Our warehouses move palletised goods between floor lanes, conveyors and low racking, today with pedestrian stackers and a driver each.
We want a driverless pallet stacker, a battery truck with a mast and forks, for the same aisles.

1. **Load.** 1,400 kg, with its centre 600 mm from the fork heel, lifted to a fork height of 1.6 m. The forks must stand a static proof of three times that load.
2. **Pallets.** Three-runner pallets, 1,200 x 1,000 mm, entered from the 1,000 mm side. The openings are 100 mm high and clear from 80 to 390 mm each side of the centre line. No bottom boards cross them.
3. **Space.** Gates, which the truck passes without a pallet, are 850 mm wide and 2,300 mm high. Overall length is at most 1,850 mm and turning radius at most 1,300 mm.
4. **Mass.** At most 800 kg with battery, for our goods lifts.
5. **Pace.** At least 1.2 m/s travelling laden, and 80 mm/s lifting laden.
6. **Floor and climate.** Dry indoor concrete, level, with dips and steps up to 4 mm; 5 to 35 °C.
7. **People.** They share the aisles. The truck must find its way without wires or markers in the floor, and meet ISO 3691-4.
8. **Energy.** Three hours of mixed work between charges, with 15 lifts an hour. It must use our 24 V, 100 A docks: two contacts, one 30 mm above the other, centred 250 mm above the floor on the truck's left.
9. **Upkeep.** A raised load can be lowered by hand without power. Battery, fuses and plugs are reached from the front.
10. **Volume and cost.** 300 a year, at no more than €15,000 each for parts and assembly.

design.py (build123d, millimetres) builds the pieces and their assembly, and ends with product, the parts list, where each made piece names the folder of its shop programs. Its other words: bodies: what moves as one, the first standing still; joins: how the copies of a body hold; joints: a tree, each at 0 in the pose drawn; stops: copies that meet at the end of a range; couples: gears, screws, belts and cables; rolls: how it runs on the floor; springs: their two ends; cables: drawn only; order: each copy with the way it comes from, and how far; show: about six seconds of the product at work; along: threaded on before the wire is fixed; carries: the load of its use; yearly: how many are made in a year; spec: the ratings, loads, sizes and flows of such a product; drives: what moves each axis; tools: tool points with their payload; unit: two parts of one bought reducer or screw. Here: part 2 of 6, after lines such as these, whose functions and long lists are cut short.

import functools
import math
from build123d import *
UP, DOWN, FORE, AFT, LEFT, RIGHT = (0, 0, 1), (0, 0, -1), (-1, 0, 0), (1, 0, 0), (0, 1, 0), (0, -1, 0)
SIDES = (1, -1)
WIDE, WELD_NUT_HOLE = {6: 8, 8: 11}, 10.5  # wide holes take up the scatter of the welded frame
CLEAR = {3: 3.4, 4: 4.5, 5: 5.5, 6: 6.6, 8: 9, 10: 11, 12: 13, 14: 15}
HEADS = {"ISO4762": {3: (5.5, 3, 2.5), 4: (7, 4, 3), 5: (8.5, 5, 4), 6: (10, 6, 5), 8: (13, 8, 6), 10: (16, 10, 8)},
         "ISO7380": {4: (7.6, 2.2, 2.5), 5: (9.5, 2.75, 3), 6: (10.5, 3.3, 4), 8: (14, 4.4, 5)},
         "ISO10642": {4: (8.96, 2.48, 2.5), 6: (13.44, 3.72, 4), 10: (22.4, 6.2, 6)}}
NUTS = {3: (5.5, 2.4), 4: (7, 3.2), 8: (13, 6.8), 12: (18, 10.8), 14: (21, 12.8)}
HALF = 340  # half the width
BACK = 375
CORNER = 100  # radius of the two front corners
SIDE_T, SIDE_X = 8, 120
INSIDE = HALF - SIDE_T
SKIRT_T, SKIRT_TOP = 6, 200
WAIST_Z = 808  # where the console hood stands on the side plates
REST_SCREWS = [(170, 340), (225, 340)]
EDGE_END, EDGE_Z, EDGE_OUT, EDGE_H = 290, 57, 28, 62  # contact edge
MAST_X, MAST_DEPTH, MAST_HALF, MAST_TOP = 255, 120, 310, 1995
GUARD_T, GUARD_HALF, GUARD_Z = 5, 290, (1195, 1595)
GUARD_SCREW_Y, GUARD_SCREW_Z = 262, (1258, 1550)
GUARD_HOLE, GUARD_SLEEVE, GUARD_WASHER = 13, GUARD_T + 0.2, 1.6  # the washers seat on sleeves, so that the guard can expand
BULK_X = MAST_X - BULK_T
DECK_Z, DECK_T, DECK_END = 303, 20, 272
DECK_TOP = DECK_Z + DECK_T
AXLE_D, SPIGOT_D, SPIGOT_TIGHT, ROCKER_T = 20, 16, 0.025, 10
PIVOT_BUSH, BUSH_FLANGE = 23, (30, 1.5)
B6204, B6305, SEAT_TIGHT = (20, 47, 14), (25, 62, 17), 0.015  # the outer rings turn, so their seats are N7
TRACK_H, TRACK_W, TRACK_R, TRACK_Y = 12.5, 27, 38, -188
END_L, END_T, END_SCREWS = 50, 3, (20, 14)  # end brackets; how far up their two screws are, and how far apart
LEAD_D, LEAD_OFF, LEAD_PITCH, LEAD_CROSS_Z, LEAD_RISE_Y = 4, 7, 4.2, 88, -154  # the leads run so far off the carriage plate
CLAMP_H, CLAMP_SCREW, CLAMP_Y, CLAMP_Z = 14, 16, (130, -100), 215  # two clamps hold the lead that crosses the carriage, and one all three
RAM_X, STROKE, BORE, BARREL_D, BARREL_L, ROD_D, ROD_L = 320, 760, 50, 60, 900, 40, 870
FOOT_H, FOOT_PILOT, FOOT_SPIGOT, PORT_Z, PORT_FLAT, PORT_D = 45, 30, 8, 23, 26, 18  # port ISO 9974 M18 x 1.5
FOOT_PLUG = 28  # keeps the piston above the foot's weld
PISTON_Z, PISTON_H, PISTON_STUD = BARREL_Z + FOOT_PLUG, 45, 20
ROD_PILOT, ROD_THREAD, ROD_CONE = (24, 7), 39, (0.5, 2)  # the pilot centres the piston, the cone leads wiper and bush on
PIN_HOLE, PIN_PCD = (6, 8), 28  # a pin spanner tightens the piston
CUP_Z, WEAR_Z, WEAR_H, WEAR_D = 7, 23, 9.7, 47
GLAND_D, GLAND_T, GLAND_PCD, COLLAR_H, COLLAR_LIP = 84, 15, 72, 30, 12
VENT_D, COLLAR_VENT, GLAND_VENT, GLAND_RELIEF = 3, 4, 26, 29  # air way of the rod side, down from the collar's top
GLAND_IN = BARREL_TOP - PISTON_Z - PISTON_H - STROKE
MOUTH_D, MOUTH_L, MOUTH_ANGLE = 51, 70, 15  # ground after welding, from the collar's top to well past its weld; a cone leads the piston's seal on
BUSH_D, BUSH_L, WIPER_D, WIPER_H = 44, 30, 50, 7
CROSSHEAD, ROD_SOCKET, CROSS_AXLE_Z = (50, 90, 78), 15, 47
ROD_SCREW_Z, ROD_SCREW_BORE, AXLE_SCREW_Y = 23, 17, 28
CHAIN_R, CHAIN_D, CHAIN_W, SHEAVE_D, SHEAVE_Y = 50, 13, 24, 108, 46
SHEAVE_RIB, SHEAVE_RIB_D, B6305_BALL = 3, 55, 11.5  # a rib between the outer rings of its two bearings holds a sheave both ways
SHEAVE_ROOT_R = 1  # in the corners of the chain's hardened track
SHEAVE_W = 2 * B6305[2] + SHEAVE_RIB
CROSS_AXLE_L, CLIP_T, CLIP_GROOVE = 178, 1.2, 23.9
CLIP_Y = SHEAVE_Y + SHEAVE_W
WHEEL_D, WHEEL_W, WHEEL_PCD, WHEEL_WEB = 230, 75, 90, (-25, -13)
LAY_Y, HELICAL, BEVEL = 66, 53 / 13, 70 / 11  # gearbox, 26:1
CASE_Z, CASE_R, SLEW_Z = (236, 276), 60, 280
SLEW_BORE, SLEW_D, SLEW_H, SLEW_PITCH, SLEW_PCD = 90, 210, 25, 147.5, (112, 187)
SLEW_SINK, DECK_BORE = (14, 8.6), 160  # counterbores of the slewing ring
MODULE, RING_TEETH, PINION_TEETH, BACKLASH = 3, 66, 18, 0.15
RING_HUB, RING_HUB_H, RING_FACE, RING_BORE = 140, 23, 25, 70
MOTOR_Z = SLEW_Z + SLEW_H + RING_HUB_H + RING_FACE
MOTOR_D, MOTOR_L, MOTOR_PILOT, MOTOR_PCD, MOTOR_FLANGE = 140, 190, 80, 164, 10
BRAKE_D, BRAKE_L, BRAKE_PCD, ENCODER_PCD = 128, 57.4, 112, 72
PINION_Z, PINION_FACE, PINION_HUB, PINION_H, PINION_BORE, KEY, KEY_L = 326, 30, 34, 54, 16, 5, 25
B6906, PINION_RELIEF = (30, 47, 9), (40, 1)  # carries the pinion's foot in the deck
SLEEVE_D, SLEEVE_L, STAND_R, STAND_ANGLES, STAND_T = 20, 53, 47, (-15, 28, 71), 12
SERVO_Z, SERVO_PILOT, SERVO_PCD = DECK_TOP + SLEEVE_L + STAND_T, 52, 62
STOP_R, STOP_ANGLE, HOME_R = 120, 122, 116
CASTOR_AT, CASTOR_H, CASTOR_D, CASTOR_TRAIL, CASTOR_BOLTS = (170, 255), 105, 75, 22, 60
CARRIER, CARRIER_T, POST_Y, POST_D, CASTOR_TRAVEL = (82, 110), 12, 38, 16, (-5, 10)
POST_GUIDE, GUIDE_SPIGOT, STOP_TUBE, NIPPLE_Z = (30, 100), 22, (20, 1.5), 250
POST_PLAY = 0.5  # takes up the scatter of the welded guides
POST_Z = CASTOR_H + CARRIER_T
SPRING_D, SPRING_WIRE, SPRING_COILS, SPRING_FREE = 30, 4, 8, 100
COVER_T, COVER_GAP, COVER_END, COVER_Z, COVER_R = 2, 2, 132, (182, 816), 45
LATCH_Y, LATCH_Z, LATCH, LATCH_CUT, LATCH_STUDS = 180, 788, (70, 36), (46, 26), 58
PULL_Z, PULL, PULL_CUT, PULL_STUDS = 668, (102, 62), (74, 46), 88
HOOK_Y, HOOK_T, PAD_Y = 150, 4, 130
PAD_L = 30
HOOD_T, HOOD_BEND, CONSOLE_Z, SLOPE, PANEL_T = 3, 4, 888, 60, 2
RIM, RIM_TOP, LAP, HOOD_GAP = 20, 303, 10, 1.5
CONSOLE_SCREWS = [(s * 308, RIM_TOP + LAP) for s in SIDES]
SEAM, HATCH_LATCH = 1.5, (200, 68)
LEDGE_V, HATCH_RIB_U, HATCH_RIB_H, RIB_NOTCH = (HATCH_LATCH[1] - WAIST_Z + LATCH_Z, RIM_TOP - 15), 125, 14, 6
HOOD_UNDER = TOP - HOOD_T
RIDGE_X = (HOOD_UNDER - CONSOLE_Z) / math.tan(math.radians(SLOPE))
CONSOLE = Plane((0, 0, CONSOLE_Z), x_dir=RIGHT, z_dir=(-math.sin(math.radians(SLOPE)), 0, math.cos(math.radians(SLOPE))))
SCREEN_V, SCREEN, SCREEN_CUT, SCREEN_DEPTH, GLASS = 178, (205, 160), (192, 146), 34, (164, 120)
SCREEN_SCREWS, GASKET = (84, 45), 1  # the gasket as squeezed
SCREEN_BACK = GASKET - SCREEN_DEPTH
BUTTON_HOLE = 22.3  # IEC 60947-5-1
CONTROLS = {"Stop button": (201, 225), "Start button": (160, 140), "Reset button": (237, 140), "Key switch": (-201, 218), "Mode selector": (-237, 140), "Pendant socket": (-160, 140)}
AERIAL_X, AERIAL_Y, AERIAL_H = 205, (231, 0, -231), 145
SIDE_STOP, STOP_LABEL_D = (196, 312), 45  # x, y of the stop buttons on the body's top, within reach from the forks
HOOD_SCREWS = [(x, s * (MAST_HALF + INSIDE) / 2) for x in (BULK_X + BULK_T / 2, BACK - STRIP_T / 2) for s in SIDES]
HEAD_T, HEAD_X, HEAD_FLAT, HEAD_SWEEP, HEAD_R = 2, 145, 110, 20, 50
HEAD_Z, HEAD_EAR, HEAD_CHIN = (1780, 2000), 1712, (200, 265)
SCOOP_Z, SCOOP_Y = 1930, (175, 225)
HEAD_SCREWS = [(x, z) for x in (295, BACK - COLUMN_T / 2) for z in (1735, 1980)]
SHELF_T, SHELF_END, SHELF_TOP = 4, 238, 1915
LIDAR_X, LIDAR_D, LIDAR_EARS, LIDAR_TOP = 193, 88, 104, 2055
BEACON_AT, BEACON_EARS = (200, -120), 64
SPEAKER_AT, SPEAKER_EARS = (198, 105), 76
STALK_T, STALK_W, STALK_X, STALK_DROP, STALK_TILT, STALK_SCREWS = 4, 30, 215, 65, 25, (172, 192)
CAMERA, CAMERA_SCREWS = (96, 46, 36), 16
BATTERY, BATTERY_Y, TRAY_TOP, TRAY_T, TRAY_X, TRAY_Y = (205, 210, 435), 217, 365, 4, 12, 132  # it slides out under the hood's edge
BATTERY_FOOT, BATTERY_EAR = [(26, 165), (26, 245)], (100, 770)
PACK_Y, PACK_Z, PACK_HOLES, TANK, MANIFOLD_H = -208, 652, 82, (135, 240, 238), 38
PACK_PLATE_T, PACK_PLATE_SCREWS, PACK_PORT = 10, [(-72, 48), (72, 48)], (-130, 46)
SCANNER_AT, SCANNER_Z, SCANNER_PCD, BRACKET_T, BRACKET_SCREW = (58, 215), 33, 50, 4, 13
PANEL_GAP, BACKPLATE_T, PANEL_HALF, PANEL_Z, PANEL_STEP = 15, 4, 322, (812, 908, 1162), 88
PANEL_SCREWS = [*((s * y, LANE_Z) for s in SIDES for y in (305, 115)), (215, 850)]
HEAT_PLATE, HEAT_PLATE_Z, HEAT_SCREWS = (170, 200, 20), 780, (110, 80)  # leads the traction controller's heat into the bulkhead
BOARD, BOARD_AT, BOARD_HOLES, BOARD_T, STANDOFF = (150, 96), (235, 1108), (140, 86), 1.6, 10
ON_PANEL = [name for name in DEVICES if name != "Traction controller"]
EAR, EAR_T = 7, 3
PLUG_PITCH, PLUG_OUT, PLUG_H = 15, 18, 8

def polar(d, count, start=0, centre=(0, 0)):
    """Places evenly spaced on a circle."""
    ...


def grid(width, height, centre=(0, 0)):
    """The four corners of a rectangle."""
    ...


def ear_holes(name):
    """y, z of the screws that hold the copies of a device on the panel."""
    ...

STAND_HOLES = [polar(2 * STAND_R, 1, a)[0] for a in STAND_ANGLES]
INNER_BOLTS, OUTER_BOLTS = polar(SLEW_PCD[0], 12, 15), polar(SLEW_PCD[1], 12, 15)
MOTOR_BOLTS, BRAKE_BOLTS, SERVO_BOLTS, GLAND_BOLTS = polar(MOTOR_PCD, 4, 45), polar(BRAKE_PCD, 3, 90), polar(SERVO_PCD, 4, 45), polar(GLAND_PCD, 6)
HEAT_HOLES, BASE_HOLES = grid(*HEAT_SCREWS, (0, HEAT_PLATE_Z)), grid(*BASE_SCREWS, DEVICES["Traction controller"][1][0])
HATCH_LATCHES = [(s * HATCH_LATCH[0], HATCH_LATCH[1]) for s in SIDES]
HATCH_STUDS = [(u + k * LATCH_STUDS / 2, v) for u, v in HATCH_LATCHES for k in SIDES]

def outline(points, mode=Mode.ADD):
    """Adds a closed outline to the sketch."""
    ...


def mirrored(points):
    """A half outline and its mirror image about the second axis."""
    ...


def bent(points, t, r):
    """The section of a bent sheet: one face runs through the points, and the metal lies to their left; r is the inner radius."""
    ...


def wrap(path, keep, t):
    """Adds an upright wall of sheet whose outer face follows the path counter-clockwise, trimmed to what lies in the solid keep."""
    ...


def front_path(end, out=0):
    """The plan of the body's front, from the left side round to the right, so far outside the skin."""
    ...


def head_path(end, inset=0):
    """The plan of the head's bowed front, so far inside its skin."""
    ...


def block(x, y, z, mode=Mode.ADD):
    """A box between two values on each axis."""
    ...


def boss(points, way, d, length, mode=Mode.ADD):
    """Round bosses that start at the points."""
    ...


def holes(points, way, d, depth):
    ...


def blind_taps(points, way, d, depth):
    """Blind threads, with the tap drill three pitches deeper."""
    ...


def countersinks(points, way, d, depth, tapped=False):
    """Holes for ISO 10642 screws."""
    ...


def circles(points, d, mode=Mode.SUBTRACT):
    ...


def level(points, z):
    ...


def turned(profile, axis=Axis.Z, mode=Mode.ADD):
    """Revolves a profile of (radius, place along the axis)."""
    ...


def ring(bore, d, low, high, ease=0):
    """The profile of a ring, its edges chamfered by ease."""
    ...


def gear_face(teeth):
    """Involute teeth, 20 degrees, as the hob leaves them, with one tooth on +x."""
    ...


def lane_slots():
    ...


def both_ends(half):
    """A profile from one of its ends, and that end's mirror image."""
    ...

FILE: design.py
# ---------------------------------------------------------------- lift cylinder and crosshead

OIL_WAY, OIL_POOL = 10, (40, 1.5)  # the pool lets the oil under the resting piston
FOOT_PROFILE = [(0, -FOOT_SPIGOT), (FOOT_PILOT / 2 - 0.15, -FOOT_SPIGOT, -1), (FOOT_PILOT / 2 - 0.15, 0), (BARREL_D / 2, 0, -0.5), (BARREL_D / 2, FOOT_H, -3),
                (BORE / 2 - 0.1, FOOT_H), (BORE / 2 - 0.1, FOOT_H + FOOT_PLUG, -1), (OIL_POOL[0] / 2, FOOT_H + FOOT_PLUG), (OIL_POOL[0] / 2, FOOT_H + FOOT_PLUG - OIL_POOL[1]), (0, FOOT_H + FOOT_PLUG - OIL_POOL[1])]


def make_cylinder_foot():
    with BuildPart() as foot:
        turned(FOOT_PROFILE)
        block((-BARREL_D, BARREL_D), (-BARREL_D, -PORT_FLAT), (PORT_Z - 14, PORT_Z + 14), Mode.SUBTRACT)
        holes([(0, 0, FOOT_H + FOOT_PLUG)], DOWN, OIL_WAY, FOOT_H + FOOT_PLUG - PORT_Z + 6)
        holes([(0, -PORT_FLAT, PORT_Z)], LEFT, PORT_D, 15)
        holes([(0, -PORT_FLAT, PORT_Z)], LEFT, PORT_D - 1.5, PORT_FLAT - 2)
    return foot.part


TUBE_L = BARREL_L - COLLAR_LIP
BARREL_MOUTH = [(BORE / 2, BARREL_L - MOUTH_L - (MOUTH_D - BORE) / 2 / math.tan(math.radians(MOUTH_ANGLE))), (MOUTH_D / 2, BARREL_L - MOUTH_L), (MOUTH_D / 2, TUBE_L)]


def make_barrel():
    """Cut from tube that is sold honed to H8. Its mouth is ground in line with the collar, true to the honed bore, once both welds are made."""
    with BuildPart() as barrel:
        turned([(BORE / 2, 0), (BARREL_D / 2, 0), (BARREL_D / 2, TUBE_L), *BARREL_MOUTH[::-1]])
    return barrel.part


COLLAR_MOUTH = [(MOUTH_D / 2 + 2, COLLAR_H), (MOUTH_D / 2, COLLAR_H - 9), (MOUTH_D / 2, COLLAR_H - COLLAR_LIP)]
COLLAR_PROFILE = [(BARREL_D / 2 + 0.05, 0, -0.5), (GLAND_D / 2, 0, -0.5), (GLAND_D / 2, COLLAR_H, -0.5), *COLLAR_MOUTH, (BARREL_D / 2 + 0.05, COLLAR_H - COLLAR_LIP)]


def make_barrel_collar():
    """Its cone leads the piston's seal into the barrel."""
    with BuildPart() as collar:
        turned(COLLAR_PROFILE)
        holes(level(GLAND_BOLTS, 0), UP, 6, COLLAR_H)
        holes([(0, GLAND_D / 2, COLLAR_H - COLLAR_VENT)], RIGHT, VENT_D, GLAND_D / 2)
    return collar.part


LAND_R, NECK_R = MOUTH_D / 2 - 0.05, MOUTH_D / 2 - 0.55
GLAND_PROFILE = [(ROD_D / 2 + 0.5, -GLAND_IN, -0.5), (LAND_R, -GLAND_IN, -1), (LAND_R, -GLAND_RELIEF), (NECK_R, -GLAND_RELIEF), (NECK_R, 0),
                 (GLAND_D / 2, 0, -0.5), (GLAND_D / 2, GLAND_T, -1), (WIPER_D / 2, GLAND_T, -0.5),
                 (WIPER_D / 2, GLAND_T - WIPER_H), (BUSH_D / 2, GLAND_T - WIPER_H, -0.5), (BUSH_D / 2, GLAND_T - WIPER_H - BUSH_L), (ROD_D / 2 + 0.5, GLAND_T - WIPER_H - BUSH_L)]


def make_gland():
    with BuildPart() as gland:
        turned(GLAND_PROFILE)
        holes(level(GLAND_BOLTS, 0), UP, CLEAR[6], GLAND_T)
        holes([(0, LAND_R, -GLAND_VENT)], RIGHT, VENT_D, LAND_R)
    return gland.part


PISTON_R, PILOT_R = BORE / 2 - 0.15, ROD_PILOT[0] / 2 - 0.01
STUD_Z = (PISTON_H + 6, PISTON_H + 11, PISTON_H + 34)  # ends of pilot, relief and thread
PISTON_PROFILE = [(0, 0), (PISTON_R, 0, -2), (PISTON_R, CUP_Z), (ROD_D / 2, CUP_Z), (ROD_D / 2, CUP_Z + 8), (PISTON_R, CUP_Z + 8), (PISTON_R, WEAR_Z), (WEAR_D / 2, WEAR_Z), (WEAR_D / 2, WEAR_Z + WEAR_H),
                  (PISTON_R, WEAR_Z + WEAR_H), (PISTON_R, PISTON_H, -0.5), (PILOT_R, PISTON_H), (PILOT_R, STUD_Z[0], -0.5), (PISTON_STUD / 2 - 1.8, STUD_Z[0]), (PISTON_STUD / 2 - 1.8, STUD_Z[1]),
                  (PISTON_STUD / 2, STUD_Z[1]), (PISTON_STUD / 2, STUD_Z[2], -1.8), (0, STUD_Z[2])]
ROD_PROFILE = [(0, ROD_PILOT[1] + 0.3 * ROD_PILOT[0]), (ROD_PILOT[0] / 2 + 0.01, ROD_PILOT[1]), (ROD_PILOT[0] / 2 + 0.01, 0, -0.5), (ROD_D / 2, 0),
               (ROD_D / 2, ROD_L - ROD_CONE[1]), (ROD_D / 2 - ROD_CONE[0], ROD_L), (0, ROD_L)]


def make_piston():
    with BuildPart() as piston:
        turned(PISTON_PROFILE)
        holes(level(polar(PIN_PCD, 2), 0), UP, *PIN_HOLE)
    return piston.part


def make_piston_rod():
    """Cut from bar that is sold hardened, ground and chromed; its faces, pilot and cone are ground true to its skin."""
    with BuildPart() as rod:
        turned(ROD_PROFILE)
        blind_taps([(0, 0, 0)], UP, PISTON_STUD, ROD_THREAD)
        blind_taps([(0, 0, ROD_L)], DOWN, 10, 22)
    return rod.part


def make_crosshead():
    """The screw into the rod lies under the axle, which keeps it from backing out; a set screw holds the axle."""
    with BuildPart() as head:
        with BuildSketch():
            Rectangle(*CROSSHEAD[:2])
        extrude(amount=CROSSHEAD[2])
        holes([(0, 0, 0)], UP, ROD_D + 0.1, ROD_SOCKET)
        holes([(0, 0, 0)], UP, CLEAR[10], ROD_SCREW_Z)
        holes([(0, 0, ROD_SCREW_Z)], UP, ROD_SCREW_BORE, CROSSHEAD[2])
        holes([(0, AXLE_SCREW_Y, CROSS_AXLE_Z)], UP, 6, CROSSHEAD[2])
        holes([(0, -CROSSHEAD[1] / 2, CROSS_AXLE_Z)], LEFT, B6305[0] + 0.03, CROSSHEAD[1])
    return head.part


def cross_axle_profile():
    r, groove = B6305[0] / 2, CLIP_GROOVE / 2  # grooves for DIN 471 circlips
    return both_ends([(r, CLIP_Y), (groove, CLIP_Y), (groove, CLIP_Y + CLIP_T + 0.1), (r, CLIP_Y + CLIP_T + 0.1), (r, CROSS_AXLE_L / 2, -1), (0, CROSS_AXLE_L / 2)])


def make_sheave_axle():
    with BuildPart() as axle:
        turned(cross_axle_profile())
    return axle.part


def grooved(d, width, root, groove):
    """The rim of a sheave, from z = 0 to its width."""
    low, high = (width - groove) / 2, (width + groove) / 2
    return [(d / 2, 0, -1), (d / 2, low), (root, low, SHEAVE_ROOT_R), (root, high, SHEAVE_ROOT_R), (d / 2, high), (d / 2, width, -1)]


SHEAVE_SEAT = (B6305[1] - SEAT_TIGHT) / 2
SHEAVE_PROFILE = [(SHEAVE_SEAT, 0, -0.5), *grooved(SHEAVE_D, SHEAVE_W, CHAIN_R - CHAIN_D / 2, CHAIN_W), (SHEAVE_SEAT, SHEAVE_W, -0.5),
                  (SHEAVE_SEAT, B6305[2] + SHEAVE_RIB), (SHEAVE_RIB_D / 2, B6305[2] + SHEAVE_RIB), (SHEAVE_RIB_D / 2, B6305[2]), (SHEAVE_SEAT, B6305[2])]


def make_sheave():
    with BuildPart() as sheave:
        turned(SHEAVE_PROFILE)
    return sheave.part


# ---------------------------------------------------------------- steering and castors

RING_H = RING_HUB_H + RING_FACE
RING_PROFILE = [(RING_BORE / 2, -4, -0.5), (SLEW_BORE / 2 - 0.02, -4, -1), (SLEW_BORE / 2 - 0.02, 0), (RING_HUB / 2, 0, -0.5), (RING_HUB / 2, RING_HUB_H), (MODULE * (RING_TEETH + 2) / 2, RING_HUB_H),
                (MODULE * (RING_TEETH + 2) / 2, RING_H), (MOTOR_PILOT / 2 + 0.02, RING_H, -0.5), (MOTOR_PILOT / 2 + 0.02, RING_H - 4), (RING_BORE / 2, RING_H - 4)]


def make_ring_gear():
    with BuildPart() as gear:
        turned(RING_PROFILE)
        rim = Face(Wire.make_circle(MODULE * RING_TEETH)) - gear_face(RING_TEETH)
        extrude(Pos(0, 0, RING_HUB_H) * rim, RING_FACE, dir=UP, mode=Mode.SUBTRACT)
        holes(level(INNER_BOLTS, RING_H), DOWN, CLEAR[8], RING_H)
        holes(level(INNER_BOLTS, RING_H), DOWN, 15, 13)
        holes(level(MOTOR_BOLTS, RING_H), DOWN, 8, RING_FACE)
    return gear.part


PINION_SHOULDER = DECK_TOP - PINION_Z
PINION_FOOT = PINION_SHOULDER - B6906[2]
PINION_PROFILE = [(PINION_BORE / 2 + 0.01, PINION_FOOT, -0.5), (B6906[0] / 2 + 0.005, PINION_FOOT, -0.5), (B6906[0] / 2 + 0.005, PINION_SHOULDER), (PINION_HUB / 2, PINION_SHOULDER), (PINION_HUB / 2, 0),
                  (MODULE * (PINION_TEETH + 2) / 2, 0), (MODULE * (PINION_TEETH + 2) / 2, PINION_FACE), (PINION_HUB / 2, PINION_FACE),
                  (PINION_HUB / 2, PINION_H, -0.5), (PINION_BORE / 2 + 0.01, PINION_H, -0.5)]
KEYWAY_TO, SET_SCREW_Z = PINION_BORE / 2 + 2.3, (PINION_FACE + PINION_H) / 2  # DIN 6885


def make_pinion():
    with BuildPart() as pinion:
        turned(PINION_PROFILE)
        rim = Face(Wire.make_circle(MODULE * PINION_TEETH)) - gear_face(PINION_TEETH)
        extrude(rim, PINION_FACE, dir=UP, mode=Mode.SUBTRACT)
        block((0, KEYWAY_TO), (-KEY / 2, KEY / 2), (PINION_FOOT, PINION_H), Mode.SUBTRACT)
        holes([(-PINION_HUB / 2, 0, SET_SCREW_Z)], AFT, 6, PINION_HUB / 2)
    return pinion.part


SLEEVE_PROFILE = ring(CLEAR[10], SLEEVE_D, 0, SLEEVE_L, 0.5)


def make_sleeve():
    """Three carry the steering motor's plate, two stop the gearbox just past full lock, and one holds the hose's clip."""
    with BuildPart() as sleeve:
        turned(SLEEVE_PROFILE)
    return sleeve.part


def make_steering_plate():
    with BuildPart() as plate:
        with BuildSketch():
            outline([(-40, -40, 20), (20, -40, 30), (64, -22, 14), (60, 40, 20), (30, 64, 16), (0, 60, 16), (-40, 30, 20)])
            circles([(0, 0)], SERVO_PILOT + 0.05)
            circles(SERVO_BOLTS, CLEAR[5])
            circles(STAND_HOLES, CLEAR[10])
        extrude(amount=STAND_T)
    return plate.part


def make_castor_carrier():
    with BuildPart() as carrier:
        with BuildSketch():
            RectangleRounded(*CARRIER, 10)
            circles(grid(CASTOR_BOLTS, CASTOR_BOLTS), CLEAR[8])
        extrude(amount=CARRIER_T)
        countersinks([(0, s * POST_Y, 0) for s in SIDES], UP, 10, CARRIER_T)
    return carrier.part


POST_L, POST_BORE, SPRING_L = DECK_TOP - POST_Z - CASTOR_TRAVEL[0], POST_D + POST_PLAY, DECK_Z - POST_GUIDE[1] - POST_Z
POST_PROFILE = [(0, 0), (POST_D / 2, 0, -0.5), (POST_D / 2, POST_L, -1), (0, POST_L)]
POST_GUIDE_PROFILE = [(POST_BORE / 2, -POST_GUIDE[1], -0.5), (POST_GUIDE[0] / 2, -POST_GUIDE[1], -0.5), (POST_GUIDE[0] / 2, 0), (GUIDE_SPIGOT / 2, 0), (GUIDE_SPIGOT / 2, DECK_T, -0.5), (POST_BORE / 2, DECK_T, -0.5)]


def make_post_guide():
    with BuildPart() as guide:
        turned(POST_GUIDE_PROFILE)
        holes([(-POST_GUIDE[0] / 2, 0, NIPPLE_Z - DECK_Z)], AFT, 6, POST_GUIDE[0] / 2)
    return guide.part


def make_stop_tube():
    with BuildPart() as tube:
        turned(ring(STOP_TUBE[0] - 2 * STOP_TUBE[1], STOP_TUBE[0], 0, SPRING_L - CASTOR_TRAVEL[1]))
    return tube.part


def make_castor_post():
    with BuildPart() as post:
        turned(POST_PROFILE)
        blind_taps([(0, 0, 0)], UP, 10, 22)
        blind_taps([(0, 0, POST_L)], DOWN, 8, 18)
    return post.part


def make_castor_spring():
    with BuildPart() as spring:
        turned(ring(SPRING_D - 2 * SPRING_WIRE, SPRING_D, 0, SPRING_L))
    return spring.part


# ---------------------------------------------------------------- covers, console and head

def make_green_cover():
    with BuildPart(mode=Mode.PRIVATE) as keep:
        with BuildSketch(Plane.XZ):
            outline([(-10, COVER_Z[0]), (COVER_END, COVER_Z[0], COVER_R), (COVER_END, COVER_Z[1], COVER_R), (-10, COVER_Z[1])])
        extrude(amount=HALF + 10, both=True)
    with BuildPart() as cover:
        wrap(front_path(COVER_END + 1, COVER_GAP + COVER_T), keep.part, COVER_T)
        with BuildSketch(Plane.YZ):
            with Locations(*((s * LATCH_Y, LATCH_Z) for s in SIDES)):
                RectangleRounded(*LATCH_CUT, 2)
            with Locations((0, PULL_Z)):
                RectangleRounded(*PULL_CUT, 4)
            circles([(s * LATCH_Y + k * LATCH_STUDS / 2, LATCH_Z) for s in SIDES for k in SIDES], CLEAR[4], Mode.ADD)
            circles([(s * PULL_STUDS / 2, PULL_Z) for s in SIDES], CLEAR[4], Mode.ADD)
        extrude(amount=-2 * COVER_T, mode=Mode.SUBTRACT)
    return cover.part


def make_cover_hook():
    """Hangs the cover on the skirt's top edge."""
    with BuildPart() as hook:
        with BuildSketch(Plane.XZ):
            back = SKIRT_T
            outline([(-COVER_GAP, 0), (back, 0), (back, -10, -2), (back + 10, -10, 3), (back + 10, 15, 10), (-COVER_GAP, 40)])
        extrude(amount=HOOK_T / 2, both=True)
    return hook.part


def hood_line():
    return [(0, CONSOLE_Z), (RIDGE_X, HOOD_UNDER), (BACK, HOOD_UNDER)]


def console_face(inset, top):
    """The console's outline on its slope: the body's round corners become ellipses."""
    long = CORNER / math.cos(math.radians(SLOPE))
    with BuildSketch() as face:
        with Locations(*((s * (HALF - CORNER), long) for s in SIDES)):
            Ellipse(CORNER - inset, long - inset)
        with Locations((0, inset)):
            Rectangle(2 * (HALF - CORNER), long, align=(Align.CENTER, Align.MIN))
        with Locations((0, long)):
            Rectangle(2 * HALF, 2 * long, align=(Align.CENTER, Align.MIN), mode=Mode.SUBTRACT)
            Rectangle(2 * (HALF - inset), top - long, align=(Align.CENTER, Align.MIN))
    return face.sketch


def make_hood_wall():
    with BuildPart(mode=Mode.PRIVATE) as keep:
        with BuildSketch(Plane.XZ):
            foot, ridge, _ = hood_line()
            outline([(-1, WAIST_Z), (BULK_X, WAIST_Z), (BULK_X, HOOD_UNDER), (*ridge, HOOD_BEND), (-1, foot[1] - math.tan(math.radians(SLOPE)))])
        extrude(amount=HALF + 1, both=True)
    with BuildPart() as wall:
        wrap(front_path(BULK_X - HOOD_GAP), keep.part, HOOD_T)
    return wall.part


def make_hood_top():
    """The console's rim and the body's top, in one bend."""
    with BuildPart() as hood:
        with BuildSketch(Plane.XZ):
            outline(bent(hood_line(), HOOD_T, HOOD_BEND))
        extrude(amount=HALF, both=True)
        with BuildSketch(CONSOLE):
            Rectangle(2 * HALF + 2, RIM_TOP, align=(Align.CENTER, Align.MIN))
            add(console_face(0, RIM_TOP), mode=Mode.SUBTRACT)
            add(console_face(RIM, RIM_TOP))
            circles(CONSOLE_SCREWS, CLEAR[4], Mode.ADD)
        extrude(amount=HOOD_T, mode=Mode.SUBTRACT)
        with BuildSketch(Plane.XY.offset(HOOD_UNDER)):
            with Locations((MAST_X - HOOD_GAP, 0)):
                Rectangle(MAST_DEPTH + HOOD_GAP, 2 * (MAST_HALF + HOOD_GAP), align=(Align.MIN, Align.CENTER))
            circles([(AERIAL_X, y) for y in AERIAL_Y], 8.5, Mode.ADD)
            circles([(SIDE_STOP[0], s * SIDE_STOP[1]) for s in SIDES], BUTTON_HOLE, Mode.ADD)
            circles(HOOD_SCREWS, WIDE[6], Mode.ADD)
        extrude(amount=HOOD_T, mode=Mode.SUBTRACT)
    return hood.part


def make_console_ledge():
    """Lies behind the rim and carries the panel; its notches place the panel's ribs."""
    with BuildPart() as ledge:
        with BuildSketch():
            add(console_face(RIM - LAP, RIM_TOP + 2 * LAP))
            add(console_face(*LEDGE_V), mode=Mode.SUBTRACT)
            with Locations(*((s * HATCH_RIB_U, sum(LEDGE_V) / 2) for s in SIDES)):
                Rectangle(HOOK_T + 1, LEDGE_V[1] - LEDGE_V[0] + 2 * RIB_NOTCH, mode=Mode.SUBTRACT)
            circles(CONSOLE_SCREWS, CLEAR[4])
        extrude(amount=-HOOD_T)
    return ledge.part


def make_console_panel():
    """A hatch: with its two latches slid back it draws out level, and opens the way to fuses and plugs."""
    with BuildPart() as panel:
        with BuildSketch():
            add(console_face(RIM + SEAM, RIM_TOP - SEAM))
            with Locations((0, SCREEN_V)):
                RectangleRounded(*SCREEN_CUT, 2, mode=Mode.SUBTRACT)
            circles(list(CONTROLS.values()), BUTTON_HOLE)
            with Locations(*HATCH_LATCHES):
                RectangleRounded(*LATCH_CUT, 2, mode=Mode.SUBTRACT)
            circles(HATCH_STUDS, CLEAR[4])
        extrude(amount=-PANEL_T)
    return panel.part


def make_console_rib():
    """Both ends are level: the lower stands on the ledge, the upper reaches under it."""
    with BuildPart() as rib:
        with BuildSketch(Plane.YZ):
            lean = 1 / math.tan(math.radians(SLOPE))
            low, high = LEDGE_V[0] - RIB_NOTCH - COVER_GAP * lean, LEDGE_V[1] + RIB_NOTCH - 0.3 - (COVER_GAP + HOOD_T) * lean
            outline([(low, 0), (high, 0), (high + HATCH_RIB_H * lean, -HATCH_RIB_H, 1), (low + HATCH_RIB_H * lean, -HATCH_RIB_H, 3)])
        extrude(amount=HOOK_T / 2, both=True)
    return rib.part


def make_screen_clamp():
    """Screwed to the screen's back, its leg presses on the panel and draws the gasket tight."""
    with BuildPart() as clamp:
        with BuildSketch(Plane.XZ):
            reach = SCREEN_CUT[0] / 2 + 4 - SCREEN_SCREWS[0]
            outline(bent([(reach, -SCREEN_BACK - PANEL_T), (reach, 0), (-10, 0)], PANEL_T, PANEL_T))
        extrude(amount=SCREEN_SCREWS[1] + 12, both=True)
        holes([(0, s * SCREEN_SCREWS[1], 0) for s in SIDES], DOWN, CLEAR[4], PANEL_T)
    return clamp.part


def make_guard():
    with BuildPart() as guard:
        with BuildSketch(Plane.YZ):
            outline(mirrored([(GUARD_HALF, 0, 10), (GUARD_HALF, GUARD_Z[1] - GUARD_Z[0], 10)]))
            circles([(s * GUARD_SCREW_Y, z - GUARD_Z[0]) for s in SIDES for z in GUARD_SCREW_Z], GUARD_HOLE)
        extrude(amount=-GUARD_T)
    return guard.part

def make_head_shell():
    with BuildPart(mode=Mode.PRIVATE) as keep:
        with BuildSketch(Plane.XZ):
            outline([(HEAD_X - 1, HEAD_Z[0]), (HEAD_CHIN[0], HEAD_Z[0]), (HEAD_CHIN[1], HEAD_EAR), (BACK + 1, HEAD_EAR), (BACK + 1, HEAD_Z[1]), (HEAD_X - 1, HEAD_Z[1])])
        extrude(amount=HALF, both=True)
        with BuildSketch(Plane.YZ):
            outline(mirrored([(SCOOP_Y[0], SCOOP_Z), (SCOOP_Y[1], HEAD_Z[1])]))
        extrude(amount=BACK, mode=Mode.SUBTRACT)
    with BuildPart() as shell:
        wrap(head_path(BACK), keep.part, HEAD_T)
        for s in SIDES:
            holes([(x, s * MAST_HALF, z) for x, z in HEAD_SCREWS], (0, s, 0), WIDE[6], HEAD_T)
    return shell.part


def head_shelf():
    outline(head_path(BACK, HEAD_T))
    with Locations((SHELF_END, 0)):
        Rectangle(BACK, 2 * HALF, align=(Align.MIN, Align.CENTER), mode=Mode.SUBTRACT)


def ears(centre, span):
    return [(centre[0], centre[1] + s * span / 2) for s in SIDES]


LIDAR_PORT, BEACON_PORT, CAMERA_PORT, GROMMET = (LIDAR_X + 25, -70), BEACON_AT, (STALK_X + 8, 35), 14  # cable holes


def make_head_shelf():
    with BuildPart() as shelf:
        with BuildSketch():
            head_shelf()
            circles(ears((LIDAR_X, 0), LIDAR_EARS) + ears(BEACON_AT, BEACON_EARS), 4)
            circles([LIDAR_PORT, BEACON_PORT], GROMMET)
        extrude(amount=SHELF_T)
    return shelf.part


def make_head_floor():
    with BuildPart() as floor:
        with BuildSketch():
            head_shelf()
            circles([(x, 0) for x in STALK_SCREWS], 4)
            circles(ears(SPEAKER_AT, SPEAKER_EARS), CLEAR[4])
            circles([SPEAKER_AT, *polar(22, 6, 0, SPEAKER_AT), *polar(42, 12, 0, SPEAKER_AT)], 6)
            circles([CAMERA_PORT], GROMMET)
        extrude(amount=SHELF_T)
    return floor.part


TILT = math.radians(STALK_TILT)
CAMERA_BACK = Plane((STALK_X + 32 * math.sin(TILT), 0, -STALK_DROP - 32 * math.cos(TILT)), x_dir=RIGHT, z_dir=(-math.cos(TILT), 0, -math.sin(TILT)))


def make_camera_stalk():
    with BuildPart() as stalk:
        with BuildSketch(Plane.XZ):
            foot = CAMERA_BACK.from_local_coords((0, -12, -STALK_T))
            knee = -STALK_DROP + STALK_T * math.tan(TILT / 2)
            outline(bent([(foot.X, foot.Z), (STALK_X + STALK_T, knee), (STALK_X + STALK_T, 0), (STALK_SCREWS[0] - 10, 0)], STALK_T, HOOD_BEND))
        extrude(amount=STALK_W / 2, both=True)
        holes([(x, 0, 0) for x in STALK_SCREWS], DOWN, CLEAR[4], STALK_T)
        holes([CAMERA_BACK.from_local_coords((s * CAMERA_SCREWS / 2, 0, 0)) for s in SIDES], -CAMERA_BACK.z_dir, CLEAR[4], STALK_T)
    return stalk.part


# ---------------------------------------------------------------- brackets and panel

def make_battery_tray():
    with BuildPart() as tray:
        with BuildSketch(Plane.YZ.offset(TRAY_X)):
            outline(bent([(INSIDE, DECK_TOP), (INSIDE, TRAY_TOP), (TRAY_Y, TRAY_TOP), (TRAY_Y, DECK_TOP)], TRAY_T, TRAY_T))
        extrude(amount=BULK_X - 2 - TRAY_X)
        with BuildSketch(Plane.XY.offset(DECK_TOP)):  # clears the cover's corner
            outline([(TRAY_X, INSIDE - 60), (SIDE_X - 30, INSIDE - 14), (SIDE_X, INSIDE - 14), (SIDE_X, HALF), (TRAY_X, HALF)])
        extrude(amount=TRAY_TOP - DECK_TOP, mode=Mode.SUBTRACT)
        holes([(x, INSIDE, z) for x, z in REST_SCREWS], RIGHT, WELD_NUT_HOLE, TRAY_T)
        holes(level(BATTERY_FOOT, TRAY_TOP), DOWN, WELD_NUT_HOLE, TRAY_T)
    return tray.part


TANK_Z = PACK_Z - MANIFOLD_H / 2 - TANK[2]


def make_tank_rest():
    with BuildPart() as rest:
        with BuildSketch(Plane.YZ.offset(REST_SCREWS[0][0] - 15)):
            outline(bent([(100, TANK_Z), (0, TANK_Z), (0, DECK_TOP + 2)], TRAY_T, TRAY_T))
        extrude(amount=REST_SCREWS[1][0] - REST_SCREWS[0][0] + 30)
        holes([(x, 0, z) for x, z in REST_SCREWS], LEFT, WELD_NUT_HOLE, TRAY_T)
    return rest.part


def make_pack_plate():
    with BuildPart() as plate:
        with BuildSketch(Plane.YZ):
            outline(mirrored([(86, -20, 8), (86, 64, 8)]))
            circles(PACK_PLATE_SCREWS, CLEAR[8])
        extrude(amount=PACK_PLATE_T)
        countersinks([(PACK_PLATE_T, s * PACK_HOLES / 2, 0) for s in SIDES], FORE, 10, PACK_PLATE_T)
    return plate.part


def make_scanner_bracket():
    with BuildPart() as bracket:
        with BuildSketch(Plane.XZ):
            low = SCANNER_Z - BRACKET_T
            outline(bent([(SKIRT_T, EDGE_Z + 14), (SKIRT_T, low), (SCANNER_AT[0] + 36, low)], BRACKET_T, BRACKET_T))
        extrude(amount=24, both=True)
        holes([(SKIRT_T, s * BRACKET_SCREW, EDGE_Z) for s in SIDES], AFT, CLEAR[6], BRACKET_T)
        holes(level(polar(SCANNER_PCD, 2, 0, (SCANNER_AT[0], 0)), SCANNER_Z), DOWN, CLEAR[5], BRACKET_T)
    return bracket.part


def make_backplate():
    with BuildPart() as plate:
        with BuildSketch(Plane.YZ):
            left, right, top = PANEL_Z
            outline([(y, z, 6) for y, z in ((PANEL_STEP, right), (PANEL_STEP, left), (PANEL_HALF, left), (PANEL_HALF, top), (-PANEL_HALF, top), (-PANEL_HALF, right))])
            lane_slots()
            circles(PANEL_SCREWS, CLEAR[6])
            circles([p for name in ON_PANEL for p in ear_holes(name)], 4)
            circles(grid(*BOARD_HOLES, BOARD_AT), 3)
        extrude(amount=BACKPLATE_T)
    return plate.part


def make_heat_plate():
    """Lies between traction controller and bulkhead, with heat paste on both faces; the bulkhead is left bare under it."""
    width, height, t = HEAT_PLATE
    with BuildPart() as plate:
        block((0, t), (-width / 2, width / 2), (HEAT_PLATE_Z - height / 2, HEAT_PLATE_Z + height / 2))
        countersinks([(0, *p) for p in HEAT_HOLES], AFT, 6, t)
        holes([(0, *p) for p in BASE_HOLES], AFT, 5, t)
    return plate.part


def make_interface_board():
    with BuildPart() as board:
        with BuildSketch():
            Rectangle(*BOARD)
            circles(grid(*BOARD_HOLES), 3.2)
        extrude(amount=BOARD_T)
    return board.part


# ---------------------------------------------------------------- standard parts

def hexagon(across, low, high, mode=Mode.ADD):
    extrude(Pos(0, 0, low) * Face(Wire.make_polygon(level(polar(across / math.cos(math.pi / 6), 6), 0))), high - low, dir=UP, mode=mode)


@functools.cache
def make_screw(standard, d, length):
    head, high, key = HEADS[standard][d]
    with BuildPart() as screw:
        tip = [(0, -length), (d / 2, -length, -0.1 * d)]
        if standard == "ISO10642":
            turned([*tip, (d / 2, -high), (head / 2, 0), (0, 0)])
            hexagon(key, -0.6 * high, 0, Mode.SUBTRACT)
        else:
            crown = [(head / 2, high, -0.1 * d)] if standard == "ISO4762" else [(head / 2, 0.15 * high), (0.42 * head, 0.6 * high), (0.7 * key, high)]
            turned([*tip, (d / 2, 0), (head / 2, 0), *crown, (0, high)])
            hexagon(key, 0.45 * high, high, Mode.SUBTRACT)
    return screw.part


def make_set_screw():
    with BuildPart() as screw:
        turned([(0, -10), (3, -10, -1), (3, 0, -0.5), (0, 0)])
        hexagon(3, -3.5, 0, Mode.SUBTRACT)
    return screw.part


def make_nut(d, flange=0):
    across, high = NUTS[d]
    with BuildPart() as nut:
        hexagon(across, 0, high)
        if flange:
            turned([(0, 0), (flange / 2, 0), (flange / 2, 1.8), (0, 5)])
        holes([(0, 0, 0)], UP, d, high)
    return nut.part


def make_ring(bore, d, length, ease=0):
    """A washer, shim, bush, spacer or seal."""
    with BuildPart() as part:
        turned(ring(bore, d, 0, length, ease))
    return part.part


def make_bearing_ring(size, outer, ball=0):
    bore, d, width = size
    split = bore + 0.32 * (d - bore)
    with BuildPart() as part:
        turned(ring(split + 0.2, d, 0, width) if outer else ring(bore, split, 0, width))
        if outer:
            for z in (0, width - 0.3):  # the seals lie a little under the faces
                turned(ring(split, d - 0.32 * (d - bore), z, z + 0.3), mode=Mode.SUBTRACT)
        if ball:  # the row of balls is one with the outer ring, and runs in the inner ring's groove
            with Locations((0, 0, width / 2)):
                Torus((bore + d) / 4, ball / 2 if outer else ball / 2 + 0.1, mode=Mode.ADD if outer else Mode.SUBTRACT)
    return part.part


def make_circlip():
    """DIN 471, sprung into its groove."""
    inner, lug, width, gap = CLIP_GROOVE / 2, 4.4, 3, 4.2
    across = gap / 2 + 2
    with BuildPart() as clip:
        with BuildSketch():
            circles([(0, 0.2 * width)], 2 * inner + 1.6 * width, Mode.ADD)
            with Locations(*((s * across, -0.6 * inner) for s in SIDES)):
                Rectangle(4, inner + lug, align=(Align.CENTER, Align.MAX))
            Circle(inner + lug, mode=Mode.INTERSECT)
            Circle(inner, mode=Mode.SUBTRACT)
            Rectangle(gap, inner + 2 * lug, align=(Align.CENTER, Align.MAX), mode=Mode.SUBTRACT)
            circles([(s * across, -math.sqrt((inner + lug - 2) ** 2 - across ** 2)) for s in SIDES], 2)
        extrude(amount=CLIP_T)
    return clip.part


def make_key():
    with BuildPart() as key:
        with BuildSketch(Plane.YZ):
            SlotOverall(KEY_L, KEY, rotation=90)
        extrude(amount=KEY)
    return key.part


def make_standoff(d, across, length, stud, depth):
    with BuildPart() as post:
        hexagon(across, 0, length)
        boss([(0, 0, 0)], DOWN, d, stud)
        holes([(0, 0, length)], DOWN, d, depth)
    return post.part


def make_grease_nipple():
    with BuildPart() as nipple:
        turned([(1, -5.5), (3, -5.5, -0.5), (3, 3), (2.2, 5), (2.2, 6.5), (3.25, 8), (2.2, 10.5), (1, 10.5)])
        hexagon(7, 0, 3)
    return nipple.part


def make_pivot_bush():
    with BuildPart() as bush:
        bore, flange = AXLE_D / 2 + 0.03, ROCKER_T + BUSH_FLANGE[1]
        turned([(bore, 0, -0.3), (PIVOT_BUSH / 2, 0, -0.5), (PIVOT_BUSH / 2, ROCKER_T), (BUSH_FLANGE[0] / 2, ROCKER_T), (BUSH_FLANGE[0] / 2, flange), (bore, flange, -1)])
    return bush.part


def make_grommet():
    with BuildPart() as grommet:
        r, lip = GROMMET / 2, 2
        turned([(4, -lip, 1), (r - 0.5, -lip), (r + 0.8, 0), (r, 0), (r, SHELF_T), (r + lip, SHELF_T), (r + lip, SHELF_T + lip, 1), (4, SHELF_T + lip, 1)])
    return grommet.part


def make_bush(d, depth, length=0):
    """Lines a round or oval cable hole; its flange lies on z = 0."""
    with BuildPart() as bush:
        for grow, low, high, mode in ((0, -depth, 0, Mode.ADD), (4, 0, 2, Mode.ADD), (-3, -depth, 2, Mode.SUBTRACT)):
            with BuildSketch(Plane.XY.offset(low)):
                SlotOverall(length + grow, d + grow) if length else Circle((d + grow) / 2)
            extrude(amount=high - low, mode=mode)
    return bush.part


LEAD_SLOT = (2 * LEAD_PITCH + LEAD_D, LEAD_D - 0.2)


def make_cable_clamp():
    """Slit from the leads to past the screw, which squeezes them."""
    with BuildPart() as clamp:
        block((-10, CLAMP_SCREW + 8), (-7, 7), (0, CLAMP_H))
        with BuildSketch(Plane.XZ):
            with Locations((0, LEAD_OFF)):
                SlotOverall(*LEAD_SLOT)
                Rectangle(CLAMP_SCREW + 8, 1, align=(Align.MIN, Align.CENTER))
        extrude(amount=7, both=True, mode=Mode.SUBTRACT)
        holes([(CLAMP_SCREW, 0, 0)], UP, CLEAR[5], CLAMP_H)
    return clamp.part


def make_chain_end():
    """End bracket of the energy chain, which leaves it along -y; the comb at its other end grips the leads."""
    with BuildPart() as end:
        block((-TRACK_W / 2, TRACK_W / 2), (0, END_L), (0, END_T))
        block((-TRACK_W / 2, TRACK_W / 2), (0, TRACK_H), (0, LEAD_OFF + TRACK_H / 2))
        block((-TRACK_W / 2, TRACK_W / 2), (END_L - 8, END_L), (0, LEAD_OFF + 4))
        with BuildSketch(Plane.XZ):
            with Locations((0, LEAD_OFF)):
                SlotOverall(*LEAD_SLOT)
        extrude(amount=-END_L, mode=Mode.SUBTRACT)
        block((3 - TRACK_W / 2, TRACK_W / 2 - 3), (0, TRACK_H), (END_T, 2 * LEAD_OFF - END_T), Mode.SUBTRACT)
        countersinks([(s * END_SCREWS[1] / 2, END_SCREWS[0], END_T) for s in SIDES], DOWN, 4, END_T)
    return end.part


def make_weld_nut():
    with BuildPart() as nut:
        hexagon(14, 0, 6.5)
        boss([(0, 0, 0)], DOWN, WELD_NUT_HOLE - 0.1, 0.8)
        holes([(0, 0, -1)], UP, 8, 8)
    return nut.part


def make_cover_pad():
    """Drawn at its free thickness; the cover's gap squeezes it by a third."""
    with BuildPart() as pad:
        block((-PAD_L / 2, PAD_L / 2), (-3, 3), (0, 1.5 * COVER_GAP))
    return pad.part


CLIP_DROP = 16


def make_p_clip(bore, d, drop, screw):
    with BuildPart() as clip:
        with BuildSketch(Plane.YZ):
            outline([(-screw - 1, 0), (drop, 0), (drop, 2), (-screw - 1, 2)])
            circles([(drop, d / 2)], d, Mode.ADD)
            circles([(drop, d / 2)], bore)
        extrude(amount=screw + 1, both=True)
        holes([(0, 0, 0)], UP, screw + 0.4, 2)
    return clip.part


# ---------------------------------------------------------------- drive unit: its origin lies on the floor, on the steering axis

WHEEL_AXIS = Axis((0, 0, WHEEL_D / 2), LEFT)
LAY_AXIS = Axis((0, LAY_Y, 0), UP)
WHEEL_STUDS = [(x, WHEEL_WEB[1], WHEEL_D / 2 + z) for x, z in polar(WHEEL_PCD, 5, 90)]
HELICAL_Z, SHAFT_D, WHEEL_SHAFT, TAPER = (246, 263), 20, 35, (35, 62, 18)
TAPER_Y, LIP_SEAL_Y, COUPLING_Z = (12, 48), 3, (300, 330)
B6004, GEARBOX_BEARINGS = (20, 42, 12), [(0, LAY_Y, 198), (0, LAY_Y, 232), (0, 0, 268)]


def make_gearbox():
    with BuildPart() as case:
        with BuildSketch(Plane.XY.offset(CASE_Z[0])):
            Circle(CASE_R + 8)
            circles([(0, LAY_Y)], 2 * CASE_R, Mode.ADD)
        extrude(amount=CASE_Z[1] - CASE_Z[0])
        turned([(0, CASE_Z[1]), (CASE_R + 7, CASE_Z[1]), (CASE_R + 7, SLEW_Z), (SLEW_BORE / 2 - 0.02, SLEW_Z), (SLEW_BORE / 2 - 0.02, SLEW_Z + 4, -1), (0, SLEW_Z + 4)])
        block((-8, 8), (HOME_R - 7, HOME_R + 7), (CASE_Z[1], SLEW_Z + 6))  # flag for the home switch
        turned([(0, 2), (42, 2, -2), (42, 41), (80, 41, 4), (80, 102, 14), (0, 102)], WHEEL_AXIS)
        with BuildSketch(Plane.XY.offset(WHEEL_D / 2 + 50)):
            with Locations((0, LAY_Y + 3)):
                RectangleRounded(76, 56, 14)
        extrude(amount=CASE_Z[0] - WHEEL_D / 2 - 50)
        turned([(0, 2), (TAPER[1] / 2, 2), (TAPER[1] / 2, 66), (38, 66), (38, 48), (73, 48), (73, 94), (0, 94)], WHEEL_AXIS, Mode.SUBTRACT)
        turned([(0, 178), (13, 178), (13, 190), (SHAFT_D / 2 + 0.03, 190), (SHAFT_D / 2 + 0.03, HELICAL_Z[0] - 0.1), (CASE_R - 5, HELICAL_Z[0] - 0.1), (CASE_R - 5, HELICAL_Z[1] + 0.1), (0, HELICAL_Z[1] + 0.1)], LAY_AXIS, Mode.SUBTRACT)
        turned([(0, HELICAL_Z[0] - 0.2), (16, HELICAL_Z[0] - 0.2), (16, HELICAL_Z[1] + 0.2), (SHAFT_D / 2 + 0.03, HELICAL_Z[1] + 0.2), (SHAFT_D / 2 + 0.03, SLEW_Z + 4), (0, SLEW_Z + 4)], mode=Mode.SUBTRACT)
        holes(GEARBOX_BEARINGS, UP, *B6004[1:])
        holes(level(INNER_BOLTS, SLEW_Z), DOWN, 8, 13)
    return case.part


def make_gearbox_input():
    with BuildPart() as shaft:
        r = LAY_Y / (1 + HELICAL)
        turned([(0, HELICAL_Z[0]), (r, HELICAL_Z[0]), (r, HELICAL_Z[1]), (SHAFT_D / 2, HELICAL_Z[1]), (SHAFT_D / 2, SLEW_Z + 4.1), (17, SLEW_Z + 4.1), (17, COUPLING_Z[1]),
                (SHAFT_D / 2 + 0.01, COUPLING_Z[1], -1), (SHAFT_D / 2 + 0.01, COUPLING_Z[0]), (0, COUPLING_Z[0])])
        block((0, 12.8), (-3, 3), COUPLING_Z, Mode.SUBTRACT)
    return shaft.part


def make_gearbox_lay_shaft():
    with BuildPart() as shaft:
        r, top = LAY_Y - LAY_Y / (1 + HELICAL) - 0.3, WHEEL_D / 2 + 70
        turned([(0, top - 20), (8, top - 20), (11, top), (SHAFT_D / 2, top), (SHAFT_D / 2, HELICAL_Z[0]), (r, HELICAL_Z[0]), (r, HELICAL_Z[1]), (0, HELICAL_Z[1])], LAY_AXIS)
    return shaft.part


def make_gearbox_output():
    """Wheel shaft with its crown wheel, hub flange and five studs."""
    with BuildPart() as shaft:
        r = WHEEL_SHAFT / 2
        turned([(0, WHEEL_WEB[0]), (24.98, WHEEL_WEB[0], -1), (24.98, WHEEL_WEB[1]), (58, WHEEL_WEB[1]), (58, 0), (r, 0), (r, 66.1), (22, 66.1), (22, 80), (50, 80), (50, LAY_Y + 8.4), (70, LAY_Y + 11.4), (70, 90), (0, 90)], WHEEL_AXIS)
        boss(WHEEL_STUDS, RIGHT, 12, 27)
    return shaft.part


def make_wheel_core():
    with BuildPart() as core:
        turned([(25, WHEEL_WEB[0], -1), (80, WHEEL_WEB[0], 3), (84, -WHEEL_W / 2), (95, -WHEEL_W / 2), (95, WHEEL_W / 2), (85, WHEEL_W / 2), (82, WHEEL_WEB[1], 6), (25, WHEEL_WEB[1], -1)], WHEEL_AXIS)
        holes(WHEEL_STUDS, RIGHT, CLEAR[12], WHEEL_WEB[1] - WHEEL_WEB[0])
    return core.part


def make_wheel_tyre():
    with BuildPart() as tyre:
        turned([(95, -WHEEL_W / 2), (WHEEL_D / 2, -WHEEL_W / 2, 6), (WHEEL_D / 2, WHEEL_W / 2, 6), (95, WHEEL_W / 2)], WHEEL_AXIS)
    return tyre.part


def make_slewing_ring(outer):
    """The row of crossed rollers is drawn as one ridge on the inner ring."""
    p, h, c = SLEW_PITCH / 2, 6.5, SLEW_H / 2
    with BuildPart() as part:
        if outer:
            turned([(p + 0.25, 0), (SLEW_D / 2, 0, -1), (SLEW_D / 2, SLEW_H, -1), (p + 0.25, SLEW_H), (p + 0.25, c + h), (p + 0.25 + h, c), (p + 0.25, c - h)])
            holes(level(OUTER_BOLTS, 0), UP, CLEAR[8], SLEW_H)
            holes(level(OUTER_BOLTS, 0), UP, *SLEW_SINK)
        else:
            turned([(SLEW_BORE / 2, 0, -1), (p - 0.25, 0), (p - 0.25, c - h), (p, c - h), (p + h, c), (p, c + h), (p - 0.25, c + h), (p - 0.25, SLEW_H), (SLEW_BORE / 2, SLEW_H, -1)])
            holes(level(INNER_BOLTS, 0), UP, CLEAR[8], SLEW_H)
            holes(level(INNER_BOLTS, SLEW_H), DOWN, *SLEW_SINK)
    return part.part


MOTOR_GLANDS, GLAND_TOP = [(x, 82) for x in (-19, 0, 19)], 180
STACK = (40, 150)  # the motor's laminations
SHIELD = 16
MOTOR_BEARINGS = [(0, 0, SHIELD - B6204[2]), (0, 0, MOTOR_L - SHIELD)]


def make_motor_case():
    with BuildPart() as case:
        r = MOTOR_D / 2
        ribs = [p for z in range(30, 160, 16) for p in ((r, z), (r - 3, z), (r - 3, z + 8), (r, z + 8))]
        turned([(SHAFT_D / 2 + 0.03, -3), (MOTOR_PILOT / 2, -3, -0.5), (MOTOR_PILOT / 2, 0), (r, 0), *ribs, (r, MOTOR_L, -2), (SHAFT_D / 2 + 0.03, MOTOR_L),
                (SHAFT_D / 2 + 0.03, MOTOR_L - SHIELD), (r - 8, MOTOR_L - SHIELD), (r - 8, SHIELD), (SHAFT_D / 2 + 0.03, SHIELD)])
        with BuildSketch():
            with PolarLocations(MOTOR_PCD / 2 - 10, 4, 45):
                SlotOverall(40, 20)
            circles(MOTOR_BOLTS, CLEAR[8])
        extrude(amount=MOTOR_FLANGE)
        block((-32, 32), (r - 7, 95), (GLAND_TOP - 70, GLAND_TOP - 12))  # terminal box
        boss(level(MOTOR_GLANDS, GLAND_TOP), DOWN, 16, 12)
        holes(MOTOR_BEARINGS, UP, *B6204[1:])
        holes(level(BRAKE_BOLTS, MOTOR_L), DOWN, 6, 14)
    return case.part


def make_motor_stator():
    with BuildPart() as stator:
        r = MOTOR_D / 2 - 8
        turned([(38, STACK[0]), (42, STACK[0]), (42, STACK[0] - 18, 6), (r - 4, STACK[0] - 18, 6), (r - 4, STACK[0]), (r, STACK[0]), (r, STACK[1]), (r - 4, STACK[1]),
                (r - 4, STACK[1] + 18, 6), (42, STACK[1] + 18, 6), (42, STACK[1]), (38, STACK[1])])
    return stator.part


def make_motor_rotor():
    with BuildPart() as rotor:
        r, low = SHAFT_D / 2, COUPLING_Z[0] + 2 - MOTOR_Z
        turned([(0, low), (r, low, -1), (r, SHIELD + 0.1), (13, SHIELD + 0.1), (13, STACK[0]), (37.5, STACK[0]), (37.5, STACK[1]), (13, STACK[1]), (13, MOTOR_L - SHIELD - 0.1), (r, MOTOR_L - SHIELD - 0.1),
                (r, MOTOR_L + 32, -1), (5, MOTOR_L + 32), (5, MOTOR_L + BRAKE_L + 22, -0.5), (0, MOTOR_L + BRAKE_L + 22)])
        for z in (low + 3, MOTOR_L + 9):  # keys for the gearbox and the brake
            block((0, 12.5), (-3, 3), (z, z + 20))
    return rotor.part


def make_brake_body():
    with BuildPart() as brake:
        turned(ring(40, BRAKE_D, 0, 9))
        turned([(20, 18.5), (BRAKE_D / 2, 18.5), (BRAKE_D / 2, 25), (BRAKE_D / 2 - 3, 25), (BRAKE_D / 2 - 3, 26), (BRAKE_D / 2, 26), (BRAKE_D / 2, BRAKE_L, -1.5), (20, BRAKE_L)])
        boss(level(BRAKE_BOLTS, 0), UP, 10, 19)
        holes(level(BRAKE_BOLTS, 0), UP, 6.4, BRAKE_L)
        holes(level(polar(ENCODER_PCD, 2), BRAKE_L), DOWN, 4, 10)
    return brake.part


def make_brake_disc():
    with BuildPart() as disc:
        turned([(SHAFT_D / 2 + 0.01, 9.25, -0.5), (47, 9.25), (47, 18.25), (17, 18.25), (17, 29), (SHAFT_D / 2 + 0.01, 29)])
        block((0, 12.8), (-3, 3), (9, 29), Mode.SUBTRACT)
    return disc.part


def make_encoder():
    with BuildPart() as encoder:
        with BuildSketch():
            SlotOverall(ENCODER_PCD + 12, 14)
            circles(polar(ENCODER_PCD, 2), CLEAR[4])
        extrude(amount=EAR_T)
        turned([(0, 0), (29, 0), (29, 32, 3), (0, 32)])
        boss([(0, 15, 32)], UP, 12, PLUG_H)
        holes([(0, 0, 0)], UP, 10.05, 24)
    return encoder.part


SERVO_L, REDUCER_L, SERVO_SHAFT = 205, 80, 36


def make_steering_motor():
    with BuildPart() as motor:
        turned([(0, -5), (SERVO_PILOT / 2, -5, -0.5), (SERVO_PILOT / 2, 0), (35, 0, -1), (35, REDUCER_L, -2), (0, REDUCER_L)])
        with BuildSketch(Plane.XY.offset(REDUCER_L)) as frame:
            Rectangle(60, 60)
            chamfer(frame.vertices(), 9)
        extrude(amount=SERVO_L - REDUCER_L - 25)
        turned([(0, SERVO_L - 25), (28, SERVO_L - 25), (28, SERVO_L, 4), (0, SERVO_L)])  # absolute encoder
        boss([(0, 0, SERVO_L)], UP, 20, 12)
        turned([(0, -5), (PINION_BORE / 2 + 0.03, -5), (PINION_BORE / 2 + 0.03, 20), (20.1, 20), (20.1, 40.2), (0, 40.2)], mode=Mode.SUBTRACT)
        holes(level(SERVO_BOLTS, 0), UP, 5, 10)
    return motor.part


KEY_Z = SERVO_Z - SERVO_SHAFT + 1.5 + KEY_L / 2
